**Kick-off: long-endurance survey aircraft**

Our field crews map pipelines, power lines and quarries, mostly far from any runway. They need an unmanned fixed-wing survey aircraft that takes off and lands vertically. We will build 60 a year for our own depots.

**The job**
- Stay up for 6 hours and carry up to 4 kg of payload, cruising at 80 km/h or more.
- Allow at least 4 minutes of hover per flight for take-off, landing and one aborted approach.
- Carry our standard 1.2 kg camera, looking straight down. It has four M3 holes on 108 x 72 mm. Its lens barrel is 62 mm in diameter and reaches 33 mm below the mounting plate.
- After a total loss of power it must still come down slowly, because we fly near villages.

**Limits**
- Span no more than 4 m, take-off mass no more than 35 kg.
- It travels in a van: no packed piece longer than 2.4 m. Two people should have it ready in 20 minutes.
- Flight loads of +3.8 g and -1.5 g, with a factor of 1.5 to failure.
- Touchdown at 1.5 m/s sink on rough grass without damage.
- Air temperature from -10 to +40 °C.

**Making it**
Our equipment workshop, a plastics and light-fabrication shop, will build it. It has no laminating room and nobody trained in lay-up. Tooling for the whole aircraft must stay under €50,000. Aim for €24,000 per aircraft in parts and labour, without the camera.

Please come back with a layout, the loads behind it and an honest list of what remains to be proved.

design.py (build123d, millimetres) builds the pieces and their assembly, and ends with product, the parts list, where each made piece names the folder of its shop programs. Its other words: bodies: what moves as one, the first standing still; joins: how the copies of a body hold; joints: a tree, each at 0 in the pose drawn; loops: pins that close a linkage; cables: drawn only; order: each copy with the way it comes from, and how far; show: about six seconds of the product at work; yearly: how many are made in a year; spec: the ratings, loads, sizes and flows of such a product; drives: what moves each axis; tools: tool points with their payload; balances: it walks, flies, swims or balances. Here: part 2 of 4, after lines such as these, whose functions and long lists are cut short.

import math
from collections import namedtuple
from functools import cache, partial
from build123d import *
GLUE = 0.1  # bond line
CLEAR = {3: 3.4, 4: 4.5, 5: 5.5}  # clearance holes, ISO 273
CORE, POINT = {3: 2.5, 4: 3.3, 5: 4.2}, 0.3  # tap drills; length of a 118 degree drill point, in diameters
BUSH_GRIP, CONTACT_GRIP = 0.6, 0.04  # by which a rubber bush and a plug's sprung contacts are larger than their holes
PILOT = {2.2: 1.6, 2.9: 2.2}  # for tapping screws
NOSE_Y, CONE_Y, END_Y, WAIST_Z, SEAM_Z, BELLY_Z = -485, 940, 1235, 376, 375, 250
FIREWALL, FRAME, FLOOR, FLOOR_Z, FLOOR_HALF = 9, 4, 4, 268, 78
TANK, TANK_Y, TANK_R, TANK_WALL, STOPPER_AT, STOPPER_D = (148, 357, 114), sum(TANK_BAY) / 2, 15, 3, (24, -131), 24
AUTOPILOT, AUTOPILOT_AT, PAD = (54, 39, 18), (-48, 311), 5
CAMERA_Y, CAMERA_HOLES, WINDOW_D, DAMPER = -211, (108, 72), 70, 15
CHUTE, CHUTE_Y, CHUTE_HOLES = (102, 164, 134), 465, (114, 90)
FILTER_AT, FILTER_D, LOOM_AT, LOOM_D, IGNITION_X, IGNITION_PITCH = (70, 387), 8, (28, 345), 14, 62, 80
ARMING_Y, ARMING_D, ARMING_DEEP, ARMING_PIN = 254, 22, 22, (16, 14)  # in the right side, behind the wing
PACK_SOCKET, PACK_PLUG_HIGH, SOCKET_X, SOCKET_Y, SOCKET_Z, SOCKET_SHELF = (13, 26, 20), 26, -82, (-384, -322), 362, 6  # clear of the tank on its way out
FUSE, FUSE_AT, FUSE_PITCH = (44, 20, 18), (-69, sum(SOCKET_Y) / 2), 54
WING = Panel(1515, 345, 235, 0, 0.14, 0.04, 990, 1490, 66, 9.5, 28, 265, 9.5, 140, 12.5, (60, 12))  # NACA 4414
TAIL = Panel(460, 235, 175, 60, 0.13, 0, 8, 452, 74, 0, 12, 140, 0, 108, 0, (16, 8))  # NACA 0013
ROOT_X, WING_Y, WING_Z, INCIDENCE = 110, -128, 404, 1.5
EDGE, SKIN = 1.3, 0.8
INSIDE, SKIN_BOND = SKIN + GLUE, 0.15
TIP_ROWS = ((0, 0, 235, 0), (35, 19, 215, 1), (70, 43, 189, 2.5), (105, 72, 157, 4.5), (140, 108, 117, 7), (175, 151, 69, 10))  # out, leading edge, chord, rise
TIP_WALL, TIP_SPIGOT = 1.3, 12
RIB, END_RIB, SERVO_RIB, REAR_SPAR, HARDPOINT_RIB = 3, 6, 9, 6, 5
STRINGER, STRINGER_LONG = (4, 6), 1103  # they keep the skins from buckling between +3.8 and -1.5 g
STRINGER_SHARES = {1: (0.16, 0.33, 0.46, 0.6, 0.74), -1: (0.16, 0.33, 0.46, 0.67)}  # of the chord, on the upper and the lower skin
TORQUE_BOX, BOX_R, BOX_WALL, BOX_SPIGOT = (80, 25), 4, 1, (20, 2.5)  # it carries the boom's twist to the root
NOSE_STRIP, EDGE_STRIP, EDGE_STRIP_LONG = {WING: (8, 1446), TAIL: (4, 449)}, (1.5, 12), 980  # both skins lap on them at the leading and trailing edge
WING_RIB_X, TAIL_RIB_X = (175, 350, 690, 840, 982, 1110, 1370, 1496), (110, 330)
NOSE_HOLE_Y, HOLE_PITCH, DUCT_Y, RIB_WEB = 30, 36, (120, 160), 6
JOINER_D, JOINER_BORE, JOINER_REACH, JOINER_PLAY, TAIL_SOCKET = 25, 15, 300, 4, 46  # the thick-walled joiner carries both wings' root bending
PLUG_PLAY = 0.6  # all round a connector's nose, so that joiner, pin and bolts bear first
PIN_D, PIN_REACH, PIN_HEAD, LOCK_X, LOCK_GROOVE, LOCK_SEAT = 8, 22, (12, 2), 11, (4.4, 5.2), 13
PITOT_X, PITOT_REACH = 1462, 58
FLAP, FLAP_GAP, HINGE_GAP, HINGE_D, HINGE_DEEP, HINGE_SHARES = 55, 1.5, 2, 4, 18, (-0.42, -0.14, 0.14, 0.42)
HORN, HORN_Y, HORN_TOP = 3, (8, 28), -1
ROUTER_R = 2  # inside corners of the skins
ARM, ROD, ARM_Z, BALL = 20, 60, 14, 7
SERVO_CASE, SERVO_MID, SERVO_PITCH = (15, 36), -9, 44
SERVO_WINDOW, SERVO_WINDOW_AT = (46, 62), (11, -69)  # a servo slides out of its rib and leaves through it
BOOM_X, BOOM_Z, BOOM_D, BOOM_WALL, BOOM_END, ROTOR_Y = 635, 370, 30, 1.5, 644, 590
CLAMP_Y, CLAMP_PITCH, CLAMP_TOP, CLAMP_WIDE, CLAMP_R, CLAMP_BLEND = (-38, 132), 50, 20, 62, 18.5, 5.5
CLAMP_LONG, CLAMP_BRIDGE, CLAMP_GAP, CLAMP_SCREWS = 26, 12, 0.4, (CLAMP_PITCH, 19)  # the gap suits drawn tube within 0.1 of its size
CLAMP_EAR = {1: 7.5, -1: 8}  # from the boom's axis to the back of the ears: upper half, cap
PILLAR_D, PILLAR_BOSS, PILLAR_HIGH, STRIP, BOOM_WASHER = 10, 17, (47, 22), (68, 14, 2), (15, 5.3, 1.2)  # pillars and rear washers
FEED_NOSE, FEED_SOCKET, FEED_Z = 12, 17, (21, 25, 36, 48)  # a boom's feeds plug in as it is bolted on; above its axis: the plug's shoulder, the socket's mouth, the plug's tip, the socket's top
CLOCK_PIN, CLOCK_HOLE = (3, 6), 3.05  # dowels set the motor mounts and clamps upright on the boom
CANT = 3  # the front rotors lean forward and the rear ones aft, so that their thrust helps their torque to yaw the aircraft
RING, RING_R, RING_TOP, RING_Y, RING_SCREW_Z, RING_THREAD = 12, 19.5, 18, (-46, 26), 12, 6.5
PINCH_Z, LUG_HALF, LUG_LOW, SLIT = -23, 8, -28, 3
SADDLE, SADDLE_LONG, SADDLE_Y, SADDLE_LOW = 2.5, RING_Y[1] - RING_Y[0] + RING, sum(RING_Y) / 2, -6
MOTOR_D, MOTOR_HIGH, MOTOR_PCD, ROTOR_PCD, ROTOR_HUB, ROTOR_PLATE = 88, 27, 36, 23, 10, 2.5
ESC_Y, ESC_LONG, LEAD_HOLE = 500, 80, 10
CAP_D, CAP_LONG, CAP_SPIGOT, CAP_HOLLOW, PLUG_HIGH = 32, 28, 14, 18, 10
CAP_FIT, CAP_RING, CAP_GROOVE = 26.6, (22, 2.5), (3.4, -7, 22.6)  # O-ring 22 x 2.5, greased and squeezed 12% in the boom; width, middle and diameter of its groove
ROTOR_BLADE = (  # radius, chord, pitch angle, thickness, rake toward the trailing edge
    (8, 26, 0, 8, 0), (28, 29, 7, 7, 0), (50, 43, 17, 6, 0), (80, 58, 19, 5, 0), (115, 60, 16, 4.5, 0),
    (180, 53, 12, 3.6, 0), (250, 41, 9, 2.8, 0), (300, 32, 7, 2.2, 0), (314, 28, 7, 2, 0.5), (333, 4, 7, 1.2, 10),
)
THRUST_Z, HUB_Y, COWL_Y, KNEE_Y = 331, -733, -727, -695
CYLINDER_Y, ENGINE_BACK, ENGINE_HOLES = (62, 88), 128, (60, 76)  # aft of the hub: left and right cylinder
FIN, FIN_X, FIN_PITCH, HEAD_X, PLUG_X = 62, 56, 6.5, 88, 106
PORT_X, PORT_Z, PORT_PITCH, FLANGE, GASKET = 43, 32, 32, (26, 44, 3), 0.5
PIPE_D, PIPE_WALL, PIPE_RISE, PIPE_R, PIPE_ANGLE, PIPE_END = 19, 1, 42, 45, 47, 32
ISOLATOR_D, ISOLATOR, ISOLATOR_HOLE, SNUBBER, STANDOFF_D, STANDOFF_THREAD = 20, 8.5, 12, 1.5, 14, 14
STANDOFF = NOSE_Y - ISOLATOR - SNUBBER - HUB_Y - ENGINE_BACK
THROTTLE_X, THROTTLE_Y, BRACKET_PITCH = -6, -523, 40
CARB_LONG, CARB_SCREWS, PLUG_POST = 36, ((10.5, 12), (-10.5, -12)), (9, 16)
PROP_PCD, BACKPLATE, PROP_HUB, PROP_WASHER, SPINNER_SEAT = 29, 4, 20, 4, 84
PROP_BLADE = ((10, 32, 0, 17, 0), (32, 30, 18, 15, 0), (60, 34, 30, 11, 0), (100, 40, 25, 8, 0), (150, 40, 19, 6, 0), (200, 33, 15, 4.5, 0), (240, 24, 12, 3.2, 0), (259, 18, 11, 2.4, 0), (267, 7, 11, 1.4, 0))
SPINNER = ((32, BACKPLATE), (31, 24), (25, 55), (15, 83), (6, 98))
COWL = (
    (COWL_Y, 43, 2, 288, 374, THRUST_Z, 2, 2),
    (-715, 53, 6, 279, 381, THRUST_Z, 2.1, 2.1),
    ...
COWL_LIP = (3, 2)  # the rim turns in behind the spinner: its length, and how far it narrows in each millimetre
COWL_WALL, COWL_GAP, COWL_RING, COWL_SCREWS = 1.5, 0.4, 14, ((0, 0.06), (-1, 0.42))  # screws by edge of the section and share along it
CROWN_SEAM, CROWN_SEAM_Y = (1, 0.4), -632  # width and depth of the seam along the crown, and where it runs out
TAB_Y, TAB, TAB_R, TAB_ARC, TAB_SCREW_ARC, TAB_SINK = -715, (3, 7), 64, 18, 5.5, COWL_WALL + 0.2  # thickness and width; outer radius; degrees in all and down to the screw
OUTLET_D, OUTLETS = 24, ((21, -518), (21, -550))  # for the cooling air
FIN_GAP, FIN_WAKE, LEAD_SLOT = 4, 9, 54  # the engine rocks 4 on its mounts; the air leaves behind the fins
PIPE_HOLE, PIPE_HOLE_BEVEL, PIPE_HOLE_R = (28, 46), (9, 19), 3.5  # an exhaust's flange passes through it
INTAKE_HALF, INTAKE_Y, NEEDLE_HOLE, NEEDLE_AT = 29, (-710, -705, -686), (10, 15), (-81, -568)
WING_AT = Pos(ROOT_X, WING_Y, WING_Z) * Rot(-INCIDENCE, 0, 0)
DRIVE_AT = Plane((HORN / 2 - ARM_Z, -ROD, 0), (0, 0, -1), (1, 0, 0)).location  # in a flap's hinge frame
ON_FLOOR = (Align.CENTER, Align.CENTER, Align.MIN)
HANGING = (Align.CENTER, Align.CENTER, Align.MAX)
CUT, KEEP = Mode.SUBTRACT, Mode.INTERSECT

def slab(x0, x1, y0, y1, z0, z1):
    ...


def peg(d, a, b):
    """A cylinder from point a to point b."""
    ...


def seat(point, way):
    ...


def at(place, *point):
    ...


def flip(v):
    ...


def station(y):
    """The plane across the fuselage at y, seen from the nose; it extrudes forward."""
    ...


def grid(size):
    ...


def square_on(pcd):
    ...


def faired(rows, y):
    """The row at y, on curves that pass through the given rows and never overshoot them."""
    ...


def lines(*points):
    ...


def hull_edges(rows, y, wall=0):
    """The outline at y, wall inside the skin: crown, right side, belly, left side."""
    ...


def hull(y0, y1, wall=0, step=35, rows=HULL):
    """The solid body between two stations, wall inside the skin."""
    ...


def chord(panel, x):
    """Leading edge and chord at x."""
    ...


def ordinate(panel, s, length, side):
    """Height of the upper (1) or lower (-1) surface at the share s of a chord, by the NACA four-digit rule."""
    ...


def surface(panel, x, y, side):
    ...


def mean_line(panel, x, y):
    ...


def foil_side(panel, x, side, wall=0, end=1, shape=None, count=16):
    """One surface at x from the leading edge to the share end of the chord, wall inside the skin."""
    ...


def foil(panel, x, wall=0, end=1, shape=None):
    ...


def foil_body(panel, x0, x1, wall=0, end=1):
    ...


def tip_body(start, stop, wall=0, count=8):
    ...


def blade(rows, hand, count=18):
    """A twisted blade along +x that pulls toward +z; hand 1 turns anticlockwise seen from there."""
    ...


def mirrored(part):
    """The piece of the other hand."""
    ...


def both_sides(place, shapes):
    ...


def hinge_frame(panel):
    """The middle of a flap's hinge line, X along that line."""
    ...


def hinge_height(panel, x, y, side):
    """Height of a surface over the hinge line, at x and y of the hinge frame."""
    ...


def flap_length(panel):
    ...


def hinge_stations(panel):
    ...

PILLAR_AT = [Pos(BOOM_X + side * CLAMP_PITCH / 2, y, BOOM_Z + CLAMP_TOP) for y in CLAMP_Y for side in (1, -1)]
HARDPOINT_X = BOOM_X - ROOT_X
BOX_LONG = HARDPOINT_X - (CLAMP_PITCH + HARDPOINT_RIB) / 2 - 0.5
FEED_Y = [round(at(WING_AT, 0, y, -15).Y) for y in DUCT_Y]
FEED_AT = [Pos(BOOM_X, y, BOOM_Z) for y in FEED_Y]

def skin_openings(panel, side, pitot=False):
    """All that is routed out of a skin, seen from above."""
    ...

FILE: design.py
def skin(panel, side, pitot=False):
    """The upper (1) or lower (-1) half shell of a panel; the halves meet in the chord plane, on the nose strip and the edge strip."""
    ends = []
    for x in (0, panel.length - GLUE):
        nose, length = chord(panel, x)
        outer, inner = foil_side(panel, x, side, end=1 - SKIN / length), foil_side(panel, x, side, SKIN)
        a, b = outer @ 1, inner @ 1
        ends.append(Wire([outer, *lines(a, (x, nose + length, b.Z), (x, nose + length, 0), (x, b.Y, 0), b), inner, *lines(inner @ 0, outer @ 0)]))
    with BuildPart() as shell:
        add(Solid.make_loft(ends, ruled=True))
        Box(3 * panel.length, 3 * panel.root, SKIN_BOND, mode=CUT)
        extrude(skin_openings(panel, side, pitot), amount=60, both=True, mode=CUT)
    return shell.part


@cache
def make_left_upper_wing_skin():
    return skin(WING, 1)


@cache
def make_left_lower_wing_skin():
    return skin(WING, -1)


@cache
def make_right_upper_wing_skin():
    return mirrored(skin(WING, 1, pitot=True))


@cache
def make_right_lower_wing_skin():
    return mirrored(skin(WING, -1, pitot=True))


@cache
def make_left_upper_tail_skin():
    return skin(TAIL, 1)


@cache
def make_left_lower_tail_skin():
    return skin(TAIL, -1)


@cache
def make_right_upper_tail_skin():
    return mirrored(make_left_upper_tail_skin())


@cache
def make_right_lower_tail_skin():
    return mirrored(make_left_lower_tail_skin())


def stringer_seat(share, side):
    """The root end of a stringer: X along it, Z into the skin. Lines of one share of the chord are straight."""
    on_skin = lambda x, s: Vector(x, s * chord(WING, x)[1], ordinate(WING, s, chord(WING, x)[1], side))
    start = END_RIB + 2 * GLUE
    along = on_skin(WING.length, share) - on_skin(0, share)
    out = along.cross(on_skin(start, share + 0.001) - on_skin(start, share - 0.001)).normalized() * side
    return Plane(on_skin(start, share) - out * INSIDE, along, out).location


STRINGER_AT = [stringer_seat(share, side) for side, shares in STRINGER_SHARES.items() for share in shares]


def has_stringers(panel, x):
    return panel is WING and END_RIB < x < END_RIB + STRINGER_LONG


@cache
def make_stringer():
    with BuildPart() as stringer:
        Box(STRINGER_LONG, *STRINGER, align=(Align.MIN, Align.CENTER, Align.MAX))
    return stringer.part


def stringer_notches(x):
    """Where the stringers cross the station x, as a flat pattern: x aft, y up."""
    with BuildSketch() as notches:
        for place in map(Plane, STRINGER_AT):
            p = place.origin + place.x_dir * (x - place.origin.X) / place.x_dir.X
            with Locations(Pos(p.Y, p.Z) * Rot(0, 0, math.degrees(math.atan2(-place.z_dir.Y, place.z_dir.Z)))):
                Rectangle(STRINGER[0] + 3 * GLUE, 2 * STRINGER[1] + GLUE)
    return notches.sketch


def nose_centre(panel, x):
    """The nose strip's axis at x."""
    return Vector(x, chord(panel, x)[0] + SKIN + (NOSE_STRIP[panel][0] + GLUE) / 2, 0)


def nose_notch(panel, x):
    """Where the nose strip crosses the station x, as a flat pattern."""
    with BuildSketch() as notch:
        with Locations((nose_centre(panel, x).Y - 10, 0)):
            SlotCenterToCenter(20, NOSE_STRIP[panel][0] + 0.6)
    return notch.sketch


def nose_strip(panel):
    d, long = NOSE_STRIP[panel]
    with BuildPart() as strip:
        Cylinder(d / 2, long, align=ON_FLOOR)
    return strip.part


@cache
def make_wing_nose_strip():
    return nose_strip(WING)


@cache
def make_tail_nose_strip():
    return nose_strip(TAIL)


EDGE_STRIP_AT = Pos(END_RIB + 2, chord(WING, END_RIB + 2)[1], 0) * Rot(0, 0, hinge_frame(WING).orientation.Z) * Pos(EDGE_STRIP_LONG / 2, 0, 0)


def edge_section():
    """The wedge between the wing's skins, about the trailing edge."""
    inside = lambda y, side: round(surface(WING, *tuple(at(EDGE_STRIP_AT, 0, -y, 0))[:2], side) - side * (INSIDE + 0.05), 1)
    return [(-y, inside(y, side)) for side in (-1, 1) for y in EDGE_STRIP[::side]]


@cache
def make_edge_strip():
    with BuildPart() as strip:
        with BuildSketch(Plane.YZ):
            Polygon(*edge_section(), align=None)
        extrude(amount=EDGE_STRIP_LONG / 2, both=True)
    return strip.part


def box_outline(inset):
    """The torque box's section, inset from its outside, about its own axis."""
    with BuildSketch() as outline:
        RectangleRounded(*(size - 2 * inset for size in TORQUE_BOX), max(BOX_R - inset, 1))
    return outline.sketch


@cache
def make_box_end():
    """Closes the torque box at the root, and holds the wing's plug."""
    with BuildPart() as end:
        with BuildSketch():
            add(box_outline(BOX_WALL + GLUE))
            Rectangle(*(size + 2 * GLUE for size in WING.plug), mode=CUT)
        extrude(amount=END_RIB)
    return end.part


def rib_holes(panel, x):
    """Lightening holes, which are also the cable ways: y, z, diameter."""
    nose, length = chord(panel, x)
    holes = []
    for y in (NOSE_HOLE_Y, *(panel.plug_y + k * HOLE_PITCH for k in range(2 if x < BOX_LONG else -1, 3))) if panel is WING else (panel.plug_y, panel.pin_y):
        web = RIB_WEB + STRINGER[1] / 2 * (has_stringers(panel, x) and y > panel.spar_y)
        d = math.floor(surface(panel, x, y, 1) - surface(panel, x, y, -1)) - 2 * web if y < nose + length - FLAP - 15 else 0
        if d >= 7:
            holes.append((y, mean_line(panel, x, y), d))
    return holes


def rib(panel, x, thick=RIB):
    """The rib whose inner face stands at x, as a flat pattern: x aft, y up."""
    outer, root, closed = x + thick, x == 0, x + thick == panel.length
    with BuildPart() as piece:
        with BuildSketch():
            add(Plane.YZ.offset(outer).location.inverse() * Face(foil(panel, outer, INSIDE, 0.98 if thick == END_RIB else 0.95)))
            if panel.flap_from < x < panel.flap_to:
                hinge = Plane(hinge_frame(panel))
                stop = hinge.origin.Y + (outer - hinge.origin.X) * hinge.x_dir.Y / hinge.x_dir.X - (HINGE_GAP + REAR_SPAR) / hinge.x_dir.X
                with Locations((stop - 0.05, 0)):
                    Rectangle(200, 100, align=(Align.MIN, Align.CENTER), mode=CUT)
            if not closed:
                with Locations((panel.spar_y, panel.spar_z)):
                    Circle(panel.spar_d / 2 + GLUE, mode=CUT)
            if root:
                with Locations((panel.pin_y, panel.pin_z)):
                    Circle(PIN_D / 2, mode=CUT)
                with Locations((panel.plug_y, panel.plug_z)):
                    Rectangle(*(size + 2 * GLUE for size in panel.plug), mode=CUT)
            elif not closed:
                for y, z, d in rib_holes(panel, outer):
                    with Locations((y, z)):
                        Circle(d / 2, mode=CUT)
            if has_stringers(panel, x):
                add(stringer_notches(x + thick / 2), mode=CUT)
            if 0 < x < NOSE_STRIP[panel][1]:
                add(nose_notch(panel, x + thick / 2), mode=CUT)
            if panel is WING and x < BOX_LONG:
                add(Pos(panel.plug_y, panel.plug_z) * box_outline(-GLUE), mode=CUT)
        extrude(amount=thick)
    return piece.part


@cache
def make_wing_root_rib():
    return rib(WING, 0, END_RIB)


@cache
def make_wing_rib(number):
    return rib(WING, WING_RIB_X[number - 1])


@cache
def make_tail_root_rib():
    return rib(TAIL, 0, END_RIB)


@cache
def make_tail_rib(number):
    return rib(TAIL, TAIL_RIB_X[number - 1])


@cache
def make_tail_tip_rib():
    return rib(TAIL, TAIL.length - END_RIB, END_RIB)


SERVO_RIB_X = DRIVE_AT.position.X - SERVO_RIB
SERVO_SCREW_Y = [SERVO_MID + side * SERVO_PITCH / 2 for side in (1, -1)]


def servo_rib(panel):
    """A short rib square to the hinge line; the servo stands in its window."""
    front, rear = SERVO_SCREW_Y[1] - ROD - 7, -HINGE_GAP - REAR_SPAR
    stations = [front + (rear - front) * k / 6 for k in range(7)]
    with BuildPart() as piece:
        with BuildSketch():
            with BuildLine():
                upper, lower = (Spline(*[(y, hinge_height(panel, SERVO_RIB_X + SERVO_RIB, y, side) - side * (INSIDE + 0.05)) for y in stations]) for side in (1, -1))
                Line(upper @ 0, lower @ 0)
                Line(upper @ 1, lower @ 1)
            make_face()
            with Locations((SERVO_MID - ROD, 0)):
                Rectangle(SERVO_CASE[1] + 0.4, SERVO_CASE[0] + 0.4, mode=CUT)
            with Locations(*[(y - ROD, 0) for y in SERVO_SCREW_Y]):
                Circle(PILOT[2.2] / 2, mode=CUT)
        extrude(amount=SERVO_RIB)
    return piece.part


@cache
def make_wing_servo_rib():
    return servo_rib(WING)


@cache
def make_tail_servo_rib():
    return servo_rib(TAIL)


def rear_spar(panel):
    """Closes the panel ahead of its flap and takes the hinges."""
    half = flap_length(panel) / 2 + FLAP_GAP + (2 if panel is TAIL else 4) - GLUE
    with BuildPart() as spar:
        with BuildSketch():
            Polygon(*[(x, hinge_height(panel, x, -HINGE_GAP, side) - side * INSIDE) for x, side in ((-half, -1), (half, -1), (half, 1), (-half, 1))], align=None)
            with Locations(*[(x, 0) for x in hinge_stations(panel)]):
                Circle(HINGE_D / 2, mode=CUT)
        extrude(amount=REAR_SPAR)
    return spar.part


@cache
def make_wing_rear_spar():
    return rear_spar(WING)


@cache
def make_tail_rear_spar():
    return rear_spar(TAIL)


def flap_section(panel):
    """A bevelled trailing-edge strip, about the hinge line."""
    shoulder, edge = 2 * HINGE_GAP, -hinge_frame(panel).position.Z
    low, high = (round(hinge_height(panel, 0, shoulder, side), 1) for side in (-1, 1))
    return [(HINGE_GAP, -2.5), (shoulder, low), (FLAP, round(edge - EDGE, 1)), (FLAP, round(edge + EDGE, 1)), (shoulder, high), (HINGE_GAP, 2.5)]


def flap(panel):
    with BuildPart() as piece:
        with BuildSketch(Plane.YZ):
            Polygon(*flap_section(panel), align=None)
        extrude(amount=flap_length(panel) / 2, both=True)
        with BuildSketch(Plane.XY.offset(HORN_TOP)):
            with Locations((0, sum(HORN_Y) / 2)):
                SlotCenterToCenter(HORN_Y[1] - HORN_Y[0], HORN + 2 * GLUE, rotation=90)
        extrude(amount=-15, mode=CUT)
        with BuildSketch(Plane.XZ):
            with Locations(*[(x, 0) for x in hinge_stations(panel)]):
                Circle(HINGE_D / 2)
        extrude(amount=-HINGE_DEEP - 1, mode=CUT)
        with Locations(*[seat((x, HINGE_DEEP + 1, 0), (0, 1, 0)) for x in hinge_stations(panel)]):
            Cone(HINGE_D / 2, 0, POINT * HINGE_D, align=ON_FLOOR, mode=CUT)
    return piece.part


@cache
def make_aileron():
    return flap(WING)


@cache
def make_ruddervator():
    return flap(TAIL)


@cache
def make_horn():
    """Bonded into the flap's slot; its eye lies square under the hinge line."""
    with BuildPart() as horn:
        with BuildSketch():
            Polygon((HORN_Y[0], HORN_TOP), (HORN_Y[0], -11), (-2, 4 - ARM), (2, -4 - ARM), (HORN_Y[1], -9), (HORN_Y[1], HORN_TOP), align=None)
            with Locations((0, -ARM)):
                Circle(5)
                Circle(1.5, mode=CUT)
        extrude(amount=HORN)
    return horn.part


def servo_cover(panel):
    """Taped over the servo window, with a slot for the arm; a ball-ended key reaches the servo's screws behind it."""
    x = hinge_frame(panel).position.X
    with BuildPart() as lid:
        with BuildSketch(Plane(hinge_frame(panel))):
            with Locations(SERVO_WINDOW_AT):
                RectangleRounded(SERVO_WINDOW[0] + 12, SERVO_WINDOW[1] + 12, 8)
            with Locations((4, -ROD)):
                RectangleRounded(16, 28, 4, mode=CUT)
        extrude(amount=-25)
        add(foil_body(panel, x - 70, x + 70, -1.2), mode=KEEP)
        add(foil_body(panel, x - 80, x + 80, -SKIN_BOND), mode=CUT)
    return lid.part


@cache
def make_left_wing_servo_cover():
    return servo_cover(WING)


@cache
def make_right_wing_servo_cover():
    return mirrored(make_left_wing_servo_cover())


@cache
def make_left_tail_servo_cover():
    return servo_cover(TAIL)


@cache
def make_right_tail_servo_cover():
    return mirrored(make_left_tail_servo_cover())


@cache
def make_left_hardpoint():
    """A double rib that leads the boom's loads into spar and torque box. The bolts squeeze its bosses between clamp and washer."""
    half, places, feeds = CLAMP_PITCH / 2, *([WING_AT.inverse() * place for place in spots] for spots in (PILLAR_AT, FEED_AT))
    ribs, (reach, wall) = (HARDPOINT_X - half, HARDPOINT_X + half), BOX_SPIGOT
    with BuildPart() as point:
        with BuildSketch(Plane.XY.offset(-30)):
            with Locations(*[(x, 0) for x in ribs]):
                Rectangle(HARDPOINT_RIB, WING.root, align=(Align.CENTER, Align.MIN))
            with Locations(*[(HARDPOINT_X, place.position.Y) for place in places[::2]]):
                Rectangle(CLAMP_PITCH, RIB)
        extrude(amount=80)
        add(peg(WING.spar_d + 3.5, *[(x, WING.spar_y, WING.spar_z) for x in ribs]))
        add(foil_body(WING, HARDPOINT_X - 50, HARDPOINT_X + 50, INSIDE, 0.94), mode=KEEP)
        with BuildSketch(Plane.YZ.offset(ribs[0])):
            add(Pos(WING.plug_y, WING.plug_z) * (box_outline(BOX_WALL + GLUE) - box_outline(BOX_WALL + GLUE + wall)))
        extrude(amount=BOX_LONG - reach - ribs[0])
        for k, place in enumerate(places):
            add(place * peg(PILLAR_BOSS, (0, 0, 0), (0, 0, PILLAR_HIGH[k // 2])))
            add(place * peg(PILLAR_D + 2 * GLUE, (0, 0, -10), (0, 0, 60)), mode=CUT)
        for place in feeds:
            add(place * slab(-half, half, -FEED_SOCKET / 2 - 3, FEED_SOCKET / 2 + 3, FEED_Z[1], FEED_Z[1] + END_RIB))
            add(place * peg(FEED_SOCKET + 2 * GLUE, (0, 0, 0), (0, 0, FEED_Z[3])), mode=CUT)
        with BuildSketch(Plane.YZ.offset(HARDPOINT_X)):
            for y, z, d in [(WING.spar_y, WING.spar_z, WING.spar_d + 2 * GLUE), rib_holes(WING, ribs[1])[0], *((y, WING.plug_z, 12) for y in (*DUCT_Y, WING.plug_y))]:
                with Locations((y, z)):
                    Circle(d / 2)
        extrude(amount=40, both=True, mode=CUT)
        for x in ribs:
            with BuildSketch(Plane.YZ.offset(x)):
                add([stringer_notches(x), nose_notch(WING, x)])
            extrude(amount=HARDPOINT_RIB / 2, both=True, mode=CUT)
    return point.part


@cache
def make_right_hardpoint():
    return mirrored(make_left_hardpoint())


@cache
def make_left_wing_tip():
    """Raked back to a short, square end; its underside rises to meet the level top."""
    with BuildPart() as tip:
        add(tip_body(0, TIP_ROWS[-1][0]))
        add(tip_body(2, TIP_ROWS[-1][0] - 25, TIP_WALL), mode=CUT)
        add(Pos(-WING.length, 0, 0) * foil_body(WING, WING.length - TIP_SPIGOT, WING.length, INSIDE, 0.94))
        add(Pos(-WING.length, 0, 0) * foil_body(WING, WING.length - TIP_SPIGOT - 1, WING.length + 2.5, INSIDE + TIP_WALL + 0.3, 0.8), mode=CUT)
    return tip.part


@cache
def make_right_wing_tip():
    return mirrored(make_left_wing_tip())


@cache
def make_pitot_holder():
    with BuildPart() as holder:
        with BuildSketch(Plane.YZ.offset(-7)):
            add(Plane.YZ.offset(PITOT_X + 7).location.inverse() * Face(foil(WING, PITOT_X + 7, INSIDE, 0.1)))
        extrude(amount=14)
        add(peg(4.1, (0, -1, 0), (0, 30, 0)), mode=CUT)
        add(peg(9.2, (0, 12, 0), (0, 30, 0)), mode=CUT)
    return holder.part


@cache
def make_spar_plug():
    """Bonded into the spar, it keeps the joiner near the middle."""
    with BuildPart() as plug:
        Cylinder(JOINER_D / 2 - GLUE, END_RIB, align=ON_FLOOR)
    return plug.part


@cache
def make_joiner_buffer():
    """On the spar plug, it takes up the joiner's end play, so that the wing always seats on its root."""
    with BuildPart() as buffer:
        Cylinder(JOINER_D / 2 - 0.5, PAD, align=ON_FLOOR)
    return buffer.part


@cache
def make_lock_pin():
    """Takes a panel's twist; the lock screw seats on its head, and its tip stands free in the groove."""
    r = PIN_D / 2 - 0.05
    with BuildPart() as pin:
        with BuildSketch(Plane.XZ):
            Polygon((0, -END_RIB), (r, -END_RIB), (r, PIN_REACH - 1), (r - 1, PIN_REACH), (0, PIN_REACH), align=None)
            with Locations((0, -END_RIB)):
                Rectangle(PIN_HEAD[0] / 2, PIN_HEAD[1], align=(Align.MIN, Align.MAX))
            with Locations((LOCK_GROOVE[0] / 2, LOCK_X)):
                Rectangle(r, LOCK_GROOVE[1], align=(Align.MIN, Align.CENTER), mode=CUT)
        revolve(axis=Axis.Z)
    return pin.part


# ---------------------------------------------------------------- booms

CLOCK_Y = (RING_Y[1] - ROTOR_Y, CLAMP_Y[1], ROTOR_Y - RING_Y[1])
SADDLE_HEEL = Pos(0, RING_Y[0] - RING / 2, RING_TOP)
CANTED = SADDLE_HEEL * Rot(CANT, 0, 0) * SADDLE_HEEL.inverse()

@cache
def make_boom():
    with BuildPart() as boom:
        with BuildSketch(Plane.XZ):
            Circle(BOOM_D / 2)
            Circle(BOOM_D / 2 - BOOM_WALL, mode=CUT)
        extrude(amount=BOOM_END, both=True)
        with Locations(*[(0, y) for y in (*FEED_Y, ROTOR_Y, -ROTOR_Y)]):
            Cylinder(LEAD_HOLE / 2, BOOM_D, align=ON_FLOOR, mode=CUT)
        with Locations(*[(0, y) for y in CLOCK_Y]):
            Cylinder(CLOCK_HOLE / 2, BOOM_D, align=ON_FLOOR, mode=CUT)
        with Locations((0, ESC_Y), (0, -ESC_Y)):
            Cylinder(CLEAR[3] / 2, BOOM_D, align=HANGING, mode=CUT)
    return boom.part


def clamp_outline(side, bridge=False):
    """The upper (1) or lower (-1) half of a boom clamp, seen along the boom: an arch with two ears, or the bridge that bears on the wing."""
    with BuildSketch() as outline:
        if bridge:
            Rectangle(CLAMP_WIDE, 2 * CLAMP_TOP)
        else:
            Circle(CLAMP_R)
            Rectangle(CLAMP_WIDE, 2 * CLAMP_EAR[side])
            fillet([v for v in outline.vertices() if abs(v.X) < CLAMP_R], CLAMP_BLEND)
        Circle(BOOM_D / 2 + 0.05, mode=CUT)
        with Locations((0, side * (CLAMP_GAP - CLAMP_WIDE) / 2)):
            Rectangle(2 * CLAMP_WIDE, CLAMP_WIDE, mode=CUT)
    return outline.sketch


@cache
def make_boom_clamp():
    """The upper half. The wing's two bolts go into its bridge, the cap's four screws into its ears."""
    with BuildPart() as clamp:
        extrude(clamp_outline(1), amount=CLAMP_LONG / 2, both=True)
        extrude(clamp_outline(1, bridge=True), amount=CLAMP_BRIDGE / 2, both=True)
        with BuildSketch(Plane.XZ):
            Circle(CLOCK_HOLE / 2)
            with GridLocations(CLAMP_PITCH, 0, 2, 1):
                Circle(2.5)
            with Locations(*grid(CLAMP_SCREWS)):
                Circle(1.5)
        extrude(amount=-CLAMP_TOP, mode=CUT)
    return clamp.part


@cache
def make_clamp_cap():
    """Its screws draw it onto the boom, so that the clamps stay set when the boom comes off the wing. The ears then meet at their tips only, which keeps the screws from crushing the tube."""
    with BuildPart() as cap:
        extrude(clamp_outline(-1), amount=CLAMP_LONG / 2, both=True)
        with BuildSketch(Plane.XZ):
            with Locations(*grid(CLAMP_SCREWS)):
                Circle(CLEAR[3] / 2)
        extrude(amount=CLAMP_R, mode=CUT)
    return cap.part


def ring_outline():
    """A motor ring seen along the boom, before its bore and slit."""
    with BuildSketch() as outline:
        Circle(RING_R)
        split(bisect_by=Plane.XZ)
        Rectangle(2 * RING_R, RING_TOP, align=(Align.CENTER, Align.MIN))
        Rectangle(2 * LUG_HALF, -LUG_LOW, align=(Align.CENTER, Align.MAX))
        fillet([v for v in outline.vertices() if abs(abs(v.X) - LUG_HALF) < 0.01 and v.Y > LUG_LOW + 1], 3.5)
        fillet(outline.vertices().group_by(Axis.Y)[0], 1.5)
        fillet(outline.vertices().group_by(Axis.Y)[-1], SADDLE + 0.5)
    return outline.sketch


@cache
def make_motor_ring():
    """A slit collar that one screw draws shut on the boom."""
    with BuildPart() as clamp:
        with BuildSketch():
            add(ring_outline())
            Circle(BOOM_D / 2 + 0.05, mode=CUT)
        extrude(amount=RING / 2, both=True)
        chamfer([e for e in clamp.edges().filter_by(GeomType.CIRCLE) if abs(e.radius - BOOM_D / 2 - 0.05) < 0.01], 0.4)
        Box(SLIT, 2 * RING_R, 2 * RING, align=(Align.CENTER, Align.MAX, Align.CENTER), mode=CUT)
        add(peg(CLEAR[3], (0, PINCH_Z, 0), (RING, PINCH_Z, 0)), mode=CUT)
        add(peg(3, (0, PINCH_Z, 0), (-RING, PINCH_Z, 0)), mode=CUT)
        add(peg(CLOCK_HOLE, (0, 0, 0), (0, RING_R, 0)), mode=CUT)
        for side in (1, -1):
            for d, deep in ((3, RING_THREAD), (CORE[3], RING_THREAD + 1)):
                add(peg(d, (side * RING_R, RING_SCREW_Z, 0), (side * (RING_R - deep), RING_SCREW_Z, 0)), mode=CUT)
    return clamp.part


@cache
def make_motor_saddle():
    """A bent channel over two rings; the motor stands on it, and its screw holes give the cant."""
    with BuildPart() as saddle:
        with BuildSketch(station(SADDLE_Y)):
            for wall, mode in ((SADDLE, Mode.ADD), (0, CUT)):
                with Locations((0, RING_TOP + wall)):
                    RectangleRounded(2 * (RING_R + wall), 60, SADDLE + wall, align=(Align.CENTER, Align.MAX), mode=mode)
            with Locations((0, SADDLE_LOW)):
                Rectangle(60, 60, align=(Align.CENTER, Align.MAX), mode=CUT)
        extrude(amount=SADDLE_LONG / 2, both=True)
        with Locations((0, 0, RING_TOP + SADDLE)):
            Hole(LEAD_HOLE / 2, SADDLE + 1)
            with Locations(*square_on(MOTOR_PCD)):
                Hole(CLEAR[4] / 2, SADDLE + 1)
        for y in RING_Y:
            add(CANTED.inverse() * peg(CLEAR[3], (-30, y, RING_SCREW_Z), (30, y, RING_SCREW_Z)), mode=CUT)
    return saddle.part


@cache
def make_rotor_plate():
    with BuildPart() as plate:
        with BuildSketch():
            Circle(17)
            Circle(5, mode=CUT)
            with Locations(*square_on(ROTOR_PCD)):
                Circle(CLEAR[3] / 2, mode=CUT)
        extrude(amount=ROTOR_PLATE)
    return plate.part


@cache
def make_washer_strip():
    with BuildPart() as strip:
        with BuildSketch():
            RectangleRounded(*STRIP[:2], 3)
            with GridLocations(CLAMP_PITCH, 0, 2, 1):
                Circle(CLEAR[5] / 2, mode=CUT)
        extrude(amount=STRIP[2])
    return strip.part


def pillar(high):
    """Flush in a hardpoint's boss, it keeps the bolt from crushing the nylon."""
    with BuildPart() as sleeve:
        Cylinder(PILLAR_D / 2, high, align=ON_FLOOR)
        chamfer(sleeve.edges().filter_by(GeomType.CIRCLE).sort_by(Axis.Z)[-1], 0.5)
        Hole(CLEAR[5] / 2)
    return sleeve.part


@cache
def make_front_pillar():
    return pillar(PILLAR_HIGH[0])


@cache
def make_rear_pillar():
    return pillar(PILLAR_HIGH[1])


def boom_end(domed):
    """A plug that its O-ring holds in the boom: the red dome in front, a flat black one behind."""
    r, fit = CAP_D / 2, CAP_FIT / 2
    with BuildPart() as cap:
        with BuildSketch(Plane.XZ):
            with BuildLine():
                Polyline((0, -CAP_SPIGOT), (fit - 1, -CAP_SPIGOT), (fit, 1 - CAP_SPIGOT), (fit, 0), (r, 0), (r, CAP_LONG - r if domed else PLUG_HIGH - 1))
                if domed:
                    RadiusArc((r, CAP_LONG - r), (0, CAP_LONG), -r)
                else:
                    Polyline((r, PLUG_HIGH - 1), (r - 1, PLUG_HIGH), (0, PLUG_HIGH))
                Line((0, CAP_LONG if domed else PLUG_HIGH), (0, -CAP_SPIGOT))
            make_face()
            with Locations((CAP_GROOVE[2] / 2, CAP_GROOVE[1])):
                Rectangle(r, CAP_GROOVE[0], align=(Align.MIN, Align.CENTER), mode=CUT)
        revolve(axis=Axis.Z)
        with Locations((0, 0, -CAP_SPIGOT)):
            Cylinder(CAP_HOLLOW / 2, CAP_SPIGOT + (CAP_LONG - r if domed else -1), align=ON_FLOOR, mode=CUT)
    return cap.part


@cache
def make_boom_cap():
    return boom_end(domed=True)


@cache
def make_boom_plug():
    return boom_end(domed=False)


# ---------------------------------------------------------------- engine bay


def cowl_seat(y, edge, share):
    """A cowl screw of the left side, its z axis pointing out of the skin."""
    a, b, c = (hull_edges(COWL, y + dy)[edge] for dy in (-1, 0, 1))
    return seat(b @ share, (c @ share - a @ share).cross(b % share))


COWL_SCREW_AT = [cowl_seat(NOSE_Y - COWL_RING / 2, *spot) for spot in COWL_SCREWS]
TAB_SEAT = Plane(cowl_seat(TAB_Y, 0, 0))
TAB_AT = Plane(TAB_SEAT.origin, (0, 0, 1), TAB_SEAT.z_dir).location * Pos(0, 0, -TAB_R - TAB_SINK)
TAB_SCREW_AT = TAB_AT * Rot(0, -TAB_SCREW_ARC, 0) * Pos(0, 0, TAB_R + TAB_SINK)


def cowl_trim(half, side):
    """Seen from the left (1) or right (-1) side, all that is routed off the upper (1) or lower (-1) half: what lies past the widest line, and round the cylinder."""
    y, reach = HUB_Y + CYLINDER_Y[side < 0], FIN / 2 + FIN_GAP
    slope, front, rear = (WAIST_Z - THRUST_Z) / (NOSE_Y - KNEE_Y), COWL_Y - 12, NOSE_Y + 8
    parting = [(u, THRUST_Z + half * GLUE + slope * max(u - KNEE_Y, 0)) for u in (rear, KNEE_Y, front)]
    far = THRUST_Z - FIN if half > 0 else THRUST_Z + FIN
    with BuildSketch() as cylinder:
        Polygon((-reach, -reach), (reach + FIN_WAKE, -reach), (reach + FIN_WAKE, reach + FIN_WAKE), (0, reach), (-reach, reach), align=None)
        fillet(cylinder.vertices().group_by(Axis.X)[0], 15)
        fillet(cylinder.vertices().group_by(Axis.X)[-1], 4)
    with BuildSketch(Plane.YZ) as trim:
        Polygon(*[*parting, (front, far), (rear, far)][::half], align=None)
        add(Pos(y, THRUST_Z) * cylinder.sketch)
        if half < 0:
            with Locations((y, THRUST_Z - 7)):
                RectangleRounded(LEAD_SLOT + 7, FIN, 7, align=Align.MIN)
    return trim.sketch


def top_openings():
    """Seen from above: the crescent intake over the crankcase, one hole for each exhaust, and one well to the side of the carburettor, for its needles."""
    (wide, long), (across, along) = (size / 2 for size in PIPE_HOLE), PIPE_HOLE_BEVEL
    with BuildSketch() as exhausts:
        for side, y in zip((1, -1), CYLINDER_Y):
            corners = (-wide, -long), (wide - across, -long), (wide, along - long), (wide, long), (-wide, long)
            Polygon(*[(side * (PORT_X + u), HUB_Y + y + v) for u, v in corners[::side]], align=None)
        fillet(exhausts.vertices(), PIPE_HOLE_R)
    with BuildSketch() as openings:
        with BuildLine():
            for y in INTAKE_Y[1:]:
                ThreePointArc((-INTAKE_HALF, INTAKE_Y[0]), (0, y), (INTAKE_HALF, INTAKE_Y[0]))
        make_face()
        fillet(openings.vertices(), ROUTER_R)
        add(exhausts.sketch)
        with Locations(NEEDLE_AT):
            RectangleRounded(*NEEDLE_HOLE, ROUTER_R, rotation=-12)
    return openings.sketch


def cowl_holes(half):
    """The drilled holes: place, its z axis pointing out of the skin, and diameter."""
    outlets = [(seat((x, y, faired(COWL, y)[3]), (0, 0, -1)), OUTLET_D) for x, y in OUTLETS]
    left = [(COWL_SCREW_AT[0], CLEAR[3])] if half > 0 else [(COWL_SCREW_AT[1], CLEAR[3]), (TAB_SCREW_AT, CLEAR[3]), *outlets]
    return left + [(seat(flip(place.position), flip(Plane(place).z_dir)), d) for place, d in left]


def lip_section(section, long):
    """The cowl's front section, carried that far forward along the lip."""
    y = section.center().Y
    return Pos(0, -long, 0) * section.scale(1 - COWL_LIP[1] * long / COWL[0][1], about=(0, y, THRUST_Z))


def cowl_body(y0, y1, wall, lip):
    front = Wire(hull_edges(COWL, y0, wall))
    return hull(y0, y1, wall, 12, COWL) + Solid.make_loft([lip_section(front, lip), front], ruled=True)


def cowl_half(half):
    """The upper (1) or lower (-1) half; they part through the cylinders."""
    with BuildPart() as cowl:
        add(cowl_body(COWL_Y, NOSE_Y - COWL_GAP, 0, COWL_LIP[0]))
        add(cowl_body(COWL_Y + 1, NOSE_Y + 1, COWL_WALL, COWL_LIP[0] + 2), mode=CUT)
        for side in (1, -1):
            extrude(cowl_trim(half, side), amount=150, dir=(side, 0, 0), mode=CUT)
        split(bisect_by=Plane.XY.offset(THRUST_Z - half * (FIN - 1)), keep=Keep.TOP if half > 0 else Keep.BOTTOM)
        for place, d in cowl_holes(half):
            add(place * peg(d, (0, 0, -3 - d / 4), (0, 0, 3)), mode=CUT)
    return cowl.part


@cache
def make_upper_cowl():
    wide, deep = CROWN_SEAM
    with BuildPart() as cowl:
        add(cowl_half(1))
        extrude(Pos(0, 0, THRUST_Z) * top_openings(), amount=100, dir=(0, 0, 1), mode=CUT)
        with BuildSketch(Plane.YZ):
            with BuildLine():
                floor = Spline(*[(y, faired(COWL, y)[4] - deep) for y in (CROWN_SEAM_Y + (NOSE_Y - CROWN_SEAM_Y) * k / 12 for k in range(13))])
                Polyline(floor @ 1, (NOSE_Y, WING_Z + 20), (CROWN_SEAM_Y, WING_Z + 20), floor @ 0)
            make_face()
        extrude(amount=wide / 2, both=True, mode=CUT)
    return cowl.part


@cache
def make_lower_cowl():
    return cowl_half(-1)


@cache
def make_cowl_tab():
    """Bonded into the upper cowl's nose with high-temperature epoxy, one each side; the lower cowl screws to it."""
    with BuildPart() as tab:
        with BuildSketch(Plane.ZY.rotated((0, -TAB_ARC / 2, 0))):
            with Locations((TAB_R, 0)):
                Rectangle(*TAB, align=(Align.MAX, Align.CENTER))
        revolve(axis=Axis.Y, revolution_arc=TAB_ARC)
        add(Rot(0, -TAB_SCREW_ARC, 0) * peg(3, (0, 0, 0), (0, 0, TAB_R + 1)), mode=CUT)
    return tab.part


@cache
def make_cowl_ring():
    """The joggle on the firewall that the cowl halves screw to."""
    with BuildPart() as joggle:
        add(hull(NOSE_Y - COWL_RING, NOSE_Y, COWL_WALL + GLUE, rows=COWL))
        add(hull(NOSE_Y - COWL_RING - 1, NOSE_Y - 2, COWL_WALL + 2, rows=COWL), mode=CUT)
        add(hull(NOSE_Y - 3, NOSE_Y + 1, COWL_WALL + 8, rows=COWL), mode=CUT)
        for place in COWL_SCREW_AT:
            add(both_sides(place, [peg(8.5, (0, 0, -2.6), (0, 0, -8))]))
            add(both_sides(place, [peg(4, (0, 0, 0), (0, 0, -10))]), mode=CUT)
    return joggle.part


@cache
def make_standoff():
    with BuildPart() as post:
        Cylinder(STANDOFF_D / 2, STANDOFF, align=ON_FLOOR)
        chamfer(post.edges().filter_by(GeomType.CIRCLE), 0.5)
        for z, align, down in ((0, ON_FLOOR, 1), (STANDOFF, HANGING, -1)):
            with Locations((0, 0, z)):
                Cylinder(2.5, STANDOFF_THREAD, align=align, mode=CUT)
                Cylinder(CORE[5] / 2, STANDOFF_THREAD + 3, align=align, mode=CUT)
    return post.part


@cache
def make_throttle_bracket():
    wall = THROTTLE_Y - NOSE_Y
    with BuildPart() as bracket:
        add(slab(-13, 13, wall, SERVO_SCREW_Y[0] + 6, -SERVO_RIB, 0))
        add(slab(-BRACKET_PITCH / 2 - 6, BRACKET_PITCH / 2 + 6, wall, wall + 3, -16, 0))
        with BuildSketch(Plane.YZ.offset(-13)):
            Polygon((wall, -16), (wall + 3, -16), (0, -SERVO_RIB), (wall, -SERVO_RIB), align=None)
        extrude(amount=26)
        with BuildSketch():
            with Locations((0, SERVO_MID)):
                Rectangle(SERVO_CASE[0] + 0.4, SERVO_CASE[1] + 0.4)
            with Locations(*[(0, y) for y in SERVO_SCREW_Y]):
                Circle(PILOT[2.2] / 2)
        extrude(amount=-20, mode=CUT)
        for x in (BRACKET_PITCH / 2, -BRACKET_PITCH / 2):
            add(peg(CLEAR[3], (x, wall, -10), (x, wall + 3, -10)), mode=CUT)
    return bracket.part


PIPE_KNEE = PIPE_R * (1 - math.cos(math.radians(PIPE_ANGLE))), PIPE_RISE + PIPE_R * math.sin(math.radians(PIPE_ANGLE))


@cache
def make_exhaust_pipe():
    with BuildPart() as pipe:
        with BuildLine(Plane.XZ):
            Line((0, 0), (0, PIPE_RISE))
            RadiusArc((0, PIPE_RISE), PIPE_KNEE, PIPE_R)
            PolarLine(PIPE_KNEE, PIPE_END, 90 - PIPE_ANGLE)
        with BuildSketch():
            Circle(PIPE_D / 2)
            Circle(PIPE_D / 2 - PIPE_WALL, mode=CUT)
        sweep()
    return pipe.part


def port_outline():
    """The oval of a two-bolt flange."""
    middle, ear = FLANGE[0] / 2, (FLANGE[1] - PORT_PITCH) / 2
    lean = math.asin(2 * (middle - ear) / PORT_PITCH)
    flank = [(r * math.cos(lean), y + r * math.sin(lean)) for r, y in ((middle, 0), (ear, PORT_PITCH / 2))]
    with BuildSketch() as outline:
        with BuildLine():
            for turn in (1, -1):
                (a, b), (c, d) = ((turn * x, turn * y) for x, y in flank)
                RadiusArc((a, -b), (a, b), -middle)
                Line((a, b), (c, d))
                RadiusArc((c, d), (-c, d), -ear)
                Line((-c, d), (-a, b))
        make_face()
    return outline.sketch


def port_plate(thick, bore):
    with BuildPart() as plate:
        with BuildSketch():
            add(port_outline())
            Circle(bore / 2, mode=CUT)
            with GridLocations(0, PORT_PITCH, 1, 2):
                Circle(CLEAR[4] / 2, mode=CUT)
        extrude(amount=thick)
    return plate.part


@cache
def make_exhaust_flange():
    return port_plate(FLANGE[2], PIPE_D + 0.2)


@cache
def make_exhaust_gasket():
    return port_plate(GASKET, PIPE_D - 2 * PIPE_WALL)


# ---------------------------------------------------------------- bought units

SERVO_SPLINE, ENGINE_SHAFT, MOTOR_SHAFT = 5, 15, 15


@cache
def make_engine():
    """Opposed twin, from its hub face aft."""
    with BuildPart() as engine:
        with BuildSketch():
            Polygon((0, 15), (17, 15), (22, 36), (30, 42), (30, ENGINE_BACK), (0, ENGINE_BACK), align=None)
        revolve(axis=Axis.Y)
        with BuildSketch(station(ENGINE_BACK)):
            for turn in (1, -1):
                SlotCenterToCenter(math.hypot(*ENGINE_HOLES), STANDOFF_D, rotation=turn * math.degrees(math.atan2(ENGINE_HOLES[1], ENGINE_HOLES[0])))
            with Locations(*grid(ENGINE_HOLES)):
                Circle(CLEAR[5] / 2, mode=CUT)
        extrude(amount=6)
        for side, y in zip((1, -1), CYLINDER_Y):
            add(peg(44, (side * 10, y, 0), (side * HEAD_X, y, 0)))
            for x, thick in [(FIN_X + k * FIN_PITCH, 2) for k in range(5)] + [(HEAD_X, 5)]:
                with BuildSketch(Plane.YZ.offset(side * x)):
                    with Locations((y, 0)):
                        RectangleRounded(FIN, FIN, 11)
                extrude(amount=side * thick)
            with BuildSketch(Plane.YZ.offset(side * HEAD_X)):
                with Locations((y, 0)):
                    with GridLocations(0, 7, 1, 8):
                        Rectangle(FIN - 10, 2.5)
                    Circle(10)
            extrude(amount=side * (PLUG_X - HEAD_X))
            add(peg(PLUG_POST[0], (side * PLUG_X, y, 0), (side * (PLUG_X + PLUG_POST[1]), y, 0)))  # spark plug
            with BuildSketch(Plane.XY.offset(PORT_Z)):
                with Locations((side * PORT_X, y)):
                    RectangleRounded(*FLANGE[:2], 9)
            extrude(amount=-PORT_Z + 5)
            with Locations((side * PORT_X, y, PORT_Z)):
                Cylinder(PIPE_D / 2 - PIPE_WALL, 16, align=HANGING, mode=CUT)
                with GridLocations(0, PORT_PITCH, 1, 2):
                    Cylinder(2, 12, align=HANGING, mode=CUT)
        add(slab(-5, 5, 16, 34, 15, 25))  # Hall sensor
        for x, z in CARB_SCREWS:
            add(peg(4, (x, ENGINE_BACK, z), (x, ENGINE_BACK - 12, z)), mode=CUT)
        add(peg(ENGINE_SHAFT + 0.05, (0, 0, 0), (0, 76, 0)), mode=CUT)
    return engine.part


@cache
def make_crankshaft():
    with BuildPart() as shaft:
        with BuildSketch(Plane.XZ):
            Polygon((0, -75), (ENGINE_SHAFT / 2, -75), (ENGINE_SHAFT / 2, -14.9), (21, -14.9), (21, 0), (4.975, 0), (4.975, 33), (4, 34), (2.5, 34), (2.5, 18), (0, 18), align=None)
        revolve(axis=Axis.Z)
        with Locations(*square_on(PROP_PCD)):
            Cylinder(2.5, 14, align=HANGING, mode=CUT)
    return shaft.part


@cache
def make_plug_cap():
    """Shielded spark plug cap, its lead leaving aft."""
    with BuildPart() as cap:
        add(peg(14, (0, 0, 0), (25, 0, 0)))
        fillet(cap.edges().filter_by(GeomType.CIRCLE).sort_by(Axis.X)[-1], 3)
        add(peg(16, (2, 0, 0), (9, 0, 0)))
        add(peg(10, (17, 0, 0), (17, 24, 0)))
        add(peg(PLUG_POST[0], (0, 0, 0), (PLUG_POST[1] + 0.5, 0, 0)), mode=CUT)
    return cap.part


@cache
def make_carburettor():
    """In the throttle drive's frame."""
    back, axis = THROTTLE_Y - HUB_Y - ENGINE_BACK, THROTTLE_X
    with BuildPart() as carb:
        add(slab(-17, 17, back - CARB_LONG, back, axis - 15, axis + 15))
        add(peg(22, (0, back - CARB_LONG, axis), (0, ROD - 26, axis)))
        for x, z in CARB_SCREWS:
            add(peg(CLEAR[4], (-z, back - CARB_LONG, axis - x), (-z, back, axis - x)), mode=CUT)
        add(peg(16, (0, ROD - 8, axis), (0, ROD - 27, axis)), mode=CUT)
        add(peg(4, (-17, ROD, axis), (-25, ROD, axis)))  # fuel nipple
        add(peg(SERVO_SPLINE + 0.05, (0, ROD, -2), (0, ROD, 12)), mode=CUT)
    return carb.part


def lever(low):
    with BuildPart() as arm:
        with BuildSketch(Plane.XY.offset(ARM_Z)):
            Circle(5.5)
            SlotCenterPoint((ARM / 2, 0), (ARM, 0), 8)
            with Locations((ARM, 0)):
                Circle(1.5, mode=CUT)
        extrude(amount=-3)
        add(peg(SERVO_SPLINE, (0, 0, low), (0, 0, ARM_Z - 3)))
    return arm.part


@cache
def make_throttle_lever():
    return lever(-1.9)


@cache
def make_servo_arm():
    return lever(3.1)


@cache
def make_servo():
    with BuildPart() as case:
        with BuildSketch(Plane.XY.offset(-20)):
            with Locations((0, SERVO_MID)):
                RectangleRounded(*SERVO_CASE, 1.5)
        extrude(amount=28)
        with BuildSketch():
            with Locations((0, SERVO_MID)):
                RectangleRounded(SERVO_CASE[0], SERVO_PITCH + 8, 2)
            with Locations(*[(0, y) for y in SERVO_SCREW_Y]):
                Circle(1.25, mode=CUT)
        extrude(amount=2)
        add(peg(11, (0, 0, 8), (0, 0, ARM_Z - 3.2)))
        add(peg(SERVO_SPLINE + 0.05, (0, 0, 3), (0, 0, ARM_Z)), mode=CUT)
    return case.part


@cache
def make_link_ball():
    with BuildPart() as ball:
        with Locations((0, 0, 4)):
            Sphere(BALL / 2)
        Cylinder(2.4, BALL, align=ON_FLOOR)
        Cylinder(BALL, BALL, align=ON_FLOOR, mode=KEEP)
        Hole(1.55)
    return ball.part


@cache
def make_pushrod():
    with BuildPart() as link:
        add(peg(3, (0, 0, 0), (0, ROD, 0)))
        for y, way in ((0, 1), (ROD, -1)):
            add(peg(10, (0, y, -1.8), (0, y, 1.8)))
            add(peg(5, (0, y + way * 5.5, 0), (0, y + way * 17, 0)))
            with Locations((0, y, 0)):
                Sphere(BALL / 2 + 0.03, mode=CUT)
    return link.part


@cache
def make_hinge_fork():
    with BuildPart() as fork:
        add(peg(HINGE_D - GLUE, (0, -HINGE_GAP - REAR_SPAR, 0), (0, -HINGE_GAP, 0)))
        for side in (1, -1):
            add(peg(3.6, (side * 0.75, 0, 0), (side * 1.7, 0, 0)))
            add(slab(side * 0.75, side * 1.7, -HINGE_GAP, 0, -0.8, 0.8))
        add(peg(1.2, (-1, 0, 0), (1, 0, 0)))
    return fork.part


@cache
def make_hinge_tongue():
    with BuildPart() as tongue:
        add(peg(HINGE_D - GLUE, (0, HINGE_GAP, 0), (0, HINGE_DEEP, 0)))
        add(peg(3.6, (-0.7, 0, 0), (0.7, 0, 0)))
        add(slab(-0.7, 0.7, 0, HINGE_GAP, -0.8, 0.8))
        add(peg(1.26, (-1, 0, 0), (1, 0, 0)), mode=CUT)
    return tongue.part


@cache
def make_stator():
    with BuildPart() as stator:
        with BuildSketch(Plane.XZ):
            Polygon((3, 0), (30, 0), (30, 2.5), (23, 2.5), (23, 5), (40.5, 5), (40.5, 17), (11, 17), (11, 17.4), (MOTOR_SHAFT / 2 + 0.03, 17.4), (MOTOR_SHAFT / 2 + 0.03, 4), (3, 4), align=None)
        revolve(axis=Axis.Z)
        with Locations(*square_on(MOTOR_PCD)):
            Cylinder(2, 8, align=ON_FLOOR, mode=CUT)
    return stator.part


@cache
def make_motor_bell():
    r = MOTOR_D / 2
    with BuildPart() as bell:
        with BuildSketch(Plane.XZ):
            Polygon((0, 4.5), (MOTOR_SHAFT / 2, 4.5), (MOTOR_SHAFT / 2, 17.5), (16, 17.5), (18, 20), (41, 18.5), (41, 2), (r, 2), (r, 19.5), (r - 2, 21.5), (18, 24), (16, MOTOR_HIGH), (4.95, MOTOR_HIGH), (4.95, MOTOR_HIGH + 4), (4, MOTOR_HIGH + 5), (0, MOTOR_HIGH + 5), align=None)
        revolve(axis=Axis.Z)
        with BuildSketch(Plane.XY.offset(18)):
            with PolarLocations(30, 6):
                Trapezoid(27, 15, 68, rotation=90)
        extrude(amount=10, mode=CUT)
        with Locations(*[(x, y, MOTOR_HIGH) for x, y in square_on(ROTOR_PCD)]):
            Cylinder(1.5, 9, align=HANGING, mode=CUT)
    return bell.part


def airscrew(rows, hand, hub_d, high, pcd, bolt):
    with BuildPart() as screw:
        Cylinder(hub_d / 2, high, align=ON_FLOOR)
        one = Pos(0, 0, high / 2) * blade(rows, hand)
        add([one, one.rotate(Axis.Z, 180)])
        Hole(5)
        with Locations(*square_on(pcd)):
            Hole(CLEAR[bolt] / 2)
    return screw.part


@cache
def make_anticlockwise_rotor():
    return airscrew(ROTOR_BLADE, 1, 36, ROTOR_HUB, ROTOR_PCD, 3)


@cache
def make_clockwise_rotor():
    return airscrew(ROTOR_BLADE, -1, 36, ROTOR_HUB, ROTOR_PCD, 3)


@cache
def make_propeller():
    return airscrew(PROP_BLADE, 1, 44, PROP_HUB, PROP_PCD, 5)


def hub_disc(d, thick):
    with BuildPart() as disc:
        with BuildSketch():
            Circle(d / 2)
            Circle(5, mode=CUT)
            with Locations(*square_on(PROP_PCD)):
                Circle(CLEAR[5] / 2, mode=CUT)
        extrude(amount=thick)
    return disc.part


@cache
def make_spinner_backplate():
    return hub_disc(2 * SPINNER[0][0], BACKPLATE)


@cache
def make_prop_washer():
    return hub_disc(42, PROP_WASHER)


@cache
def make_spinner():
    with BuildPart() as cone:
        with BuildSketch(Plane.XZ):
            with BuildLine():
                outer = Spline(*SPINNER)
                inner = Spline(*[(r - 1.5, z) for r, z in SPINNER[:3]], (SPINNER[3][0], SPINNER_SEAT - 5))
                Polyline(outer @ 1, (4.6, SPINNER[-1][1]), (4.6, SPINNER_SEAT), (CLEAR[5] / 2, SPINNER_SEAT), (CLEAR[5] / 2, SPINNER_SEAT - 5), inner @ 1)
                Line(outer @ 0, inner @ 0)
            make_face()
        revolve(axis=Axis.Z)
        with BuildSketch(Plane.YZ):
            RectangleRounded(36, 2 * (BACKPLATE + PROP_HUB + 1), 6)
        extrude(amount=40, both=True, mode=CUT)
    return cone.part


@cache
def make_isolator():
    """Half an engine mount. Its steel sleeve meets the other half's inside the firewall, and the bolt goes through both."""
    with BuildPart() as bush:
        Cylinder(ISOLATOR_D / 2, ISOLATOR, align=ON_FLOOR)
        Cylinder(ISOLATOR_HOLE / 2, FIREWALL / 2, align=HANGING)
        Cylinder(2.65, 2 * ISOLATOR, mode=CUT)
    return bush.part


@cache
def make_camera_damper():
    with BuildPart() as bobbin:
        Cylinder(DAMPER / 2, DAMPER, align=ON_FLOOR)
        Cylinder(1.5, 6, align=HANGING)
        with Locations((0, 0, DAMPER)):
            Cylinder(1.5, 6, align=HANGING, mode=CUT)
    return bobbin.part


@cache
def make_torque_box():
    with BuildPart() as box:
        extrude(box_outline(0) - box_outline(BOX_WALL), amount=BOX_LONG)
    return box.part


def keyed_nose(play):
    """The D-shaped nose of a feed plug."""
    with BuildPart() as nose:
        with BuildSketch(Plane.XY.offset(FEED_Z[0])):
            Circle(FEED_NOSE / 2 + play)
            split(bisect_by=Plane.YZ.offset(1.5 - FEED_NOSE / 2 - play))
        extrude(amount=FEED_Z[2] - FEED_Z[0] + play)
    return nose.part


@cache
def make_feed_plug():
    with BuildPart() as plug:
        add(peg(LEAD_HOLE - GLUE, (0, 0, BOOM_D / 2 - 3), (0, 0, BOOM_D / 2)))
        add(peg(FEED_NOSE + 3, (0, 0, BOOM_D / 2), (0, 0, FEED_Z[0])))
        add(keyed_nose(0))
        chamfer(plug.edges().group_by(Axis.Z)[-1], 1)
    return plug.part


@cache
def make_feed_socket():
    with BuildPart() as socket:
        add(peg(FEED_SOCKET, (0, 0, FEED_Z[1]), (0, 0, FEED_Z[3])))
        add(keyed_nose(PLUG_PLAY), mode=CUT)
    return socket.part


@cache
def make_pack_connector(plug):
    """The two halves of a lift battery's connector, about the face where they meet."""
    wide, long, deep = PACK_SOCKET
    with BuildPart() as half:
        with BuildSketch():
            RectangleRounded(wide, long, 1.5)
        extrude(amount=PACK_PLUG_HIGH if plug else -deep)
        with BuildSketch() as nose:
            Rectangle(wide - 3 + CONTACT_GRIP * plug, long - 3)
            chamfer(nose.vertices().group_by(Axis.Y)[0], 3)
        extrude(amount=-10, mode=Mode.ADD if plug else CUT)
    return half.part


@cache
def make_arming_socket():
    with BuildPart() as socket:
        Cylinder(ARMING_D / 2 + 3, 2, align=ON_FLOOR)
        Cylinder(ARMING_D / 2 - GLUE, ARMING_DEEP, align=HANGING)
        Cylinder(ARMING_PIN[0] / 2, 2 * ARMING_PIN[1] + 1, mode=CUT)
    return socket.part


@cache
def make_arming_plug():
    with BuildPart() as plug:
        add(peg(ARMING_D, (0, 0, 2), (0, 0, 18)))
        fillet(plug.edges().sort_by(Axis.Z)[-1], 3)
        add(peg(ARMING_PIN[0] + CONTACT_GRIP, (0, 0, 2), (0, 0, -ARMING_PIN[1])))
        with Locations((0, 0, 9)):
            Torus(ARMING_D / 2 + 3, 5, mode=CUT)
    return plug.part


@cache
def make_controller():
    """Speed controller in a round heat sink that slides into the boom; its screw draws it against the wall, on thermal paste."""
    low = CAP_FIT / 2 + BOOM_WALL - BOOM_D / 2
    with BuildPart() as esc:
        add(peg(CAP_FIT, (0, -ESC_LONG / 2, low), (0, ESC_LONG / 2, low)))
        chamfer(esc.edges().filter_by(GeomType.CIRCLE), 1)
        add(slab(-20, 20, -ESC_LONG, ESC_LONG, 8, 20), mode=CUT)
        add(peg(3, (0, 0, -20), (0, 0, -7)), mode=CUT)
    return esc.part


@cache
def tube(d, bore, long):
    with BuildPart() as length:
        Cylinder(d / 2, long, align=ON_FLOOR)
        Hole(bore / 2)
    return length.part


@cache
def case(x, y, z, r=3):
    with BuildPart() as box:
        Box(x, y, z, align=ON_FLOOR)
        fillet(box.edges(), r)
    return box.part


@cache
def make_connector(panel, plug):
    """The two halves of a root connector, along the panel's X from its root plane."""
    wide, high = (size / 2 for size in panel.plug)
    with BuildPart() as half:
        if plug:
            add(slab(0, 16, -wide, wide, -high, high))
            add(slab(END_RIB, END_RIB + 1.5, -wide - 4, wide + 4, -high - 1, high + 1))
            add(slab(-7, 0, 2 - wide, wide - 2, 2 - high, high - 2))
        else:
            add(slab(-16, -GLUE, -wide, wide, -high, high))
            wall = 2 - PLUG_PLAY
            add(slab(-7 - PLUG_PLAY, 0, wall - wide, wide - wall, wall - high, high - wall), mode=CUT)
    return half.part


@cache
def make_pitot():
    with BuildPart() as probe:
        add(peg(4, (0, -PITOT_REACH, 0), (0, 12, 0)))
        fillet(probe.edges().filter_by(GeomType.CIRCLE).sort_by(Axis.Y)[0], 1.2)
        add(peg(9, (0, 12, 0), (0, 32, 0)))
        add(peg(1.2, (0, -PITOT_REACH, 0), (0, 0, 0)), mode=CUT)
    return probe.part


@cache
def make_ignition():
    with BuildPart() as unit:
        add(case(38, 68, 22))
        with BuildSketch():
            SlotCenterToCenter(IGNITION_PITCH, 12, rotation=90)
            with GridLocations(0, IGNITION_PITCH, 1, 2):
                Circle(CLEAR[3] / 2, mode=CUT)
        extrude(amount=3)
    return unit.part


@cache
def make_fuse():
    with BuildPart() as holder:
        add(case(*FUSE))
        with BuildSketch():
            SlotCenterToCenter(FUSE_PITCH, 10)
            with GridLocations(FUSE_PITCH, 0, 2, 1):
                Circle(CLEAR[3] / 2, mode=CUT)
        extrude(amount=3)
    return holder.part


@cache
def make_camera():
    with BuildPart() as camera:
        with BuildSketch():
            RectangleRounded(CAMERA_HOLES[0] + 18, CAMERA_HOLES[1] + 18, 9)
            with Locations(*grid(CAMERA_HOLES)):
                Circle(CLEAR[3] / 2, mode=CUT)
        extrude(amount=3)
        add(case(88, 98, 84, 6))
        Cylinder(WINDOW_D / 2 - 4, 33, align=HANGING)
        with Locations((0, 0, -33)):
            Cylinder(WINDOW_D / 2 - 8, 3, align=ON_FLOOR, mode=CUT)
    return camera.part


@cache
def make_parachute():
    with BuildPart() as launcher:
        with BuildSketch():
            RectangleRounded(CHUTE_HOLES[0] + 12, CHUTE_HOLES[1] + 16, 6)
            with Locations(*grid(CHUTE_HOLES)):
                Circle(CLEAR[3] / 2, mode=CUT)
        extrude(amount=3)
        add(case(*CHUTE, 12))
    return launcher.part


@cache
def make_gnss():
    with BuildPart() as puck:
        Cylinder(32, 20, align=ON_FLOOR)
        fillet(puck.edges().sort_by(Axis.Z)[-1], 8)
    return puck.part


@cache
def make_stopper():
    """Feed nipple to the left, vent nipple to the right, and on top a self-sealing coupling for the pump's hose. Its screw swells the rubber, which is drawn into the tank's wall."""
    with BuildPart() as stopper:
        Cylinder(STOPPER_D / 2 + 1, 10, align=HANGING)
        Cylinder(15, 10, align=ON_FLOOR)
        add(peg(4, (-22, 0, 6), (22, 0, 6)))
        add(peg(4, (0, 0, -18), (0, 0, 0)))
        add(peg(10, (0, 0, 10), (0, 0, 20)))
    return stopper.part


@cache
def fitting(*steps):
    """A turned fitting from rows of diameter, lower z and upper z."""
    with BuildPart() as body:
        for d, low, high in steps:
            add(peg(d, (0, 0, low), (0, 0, high)))
    return body.part
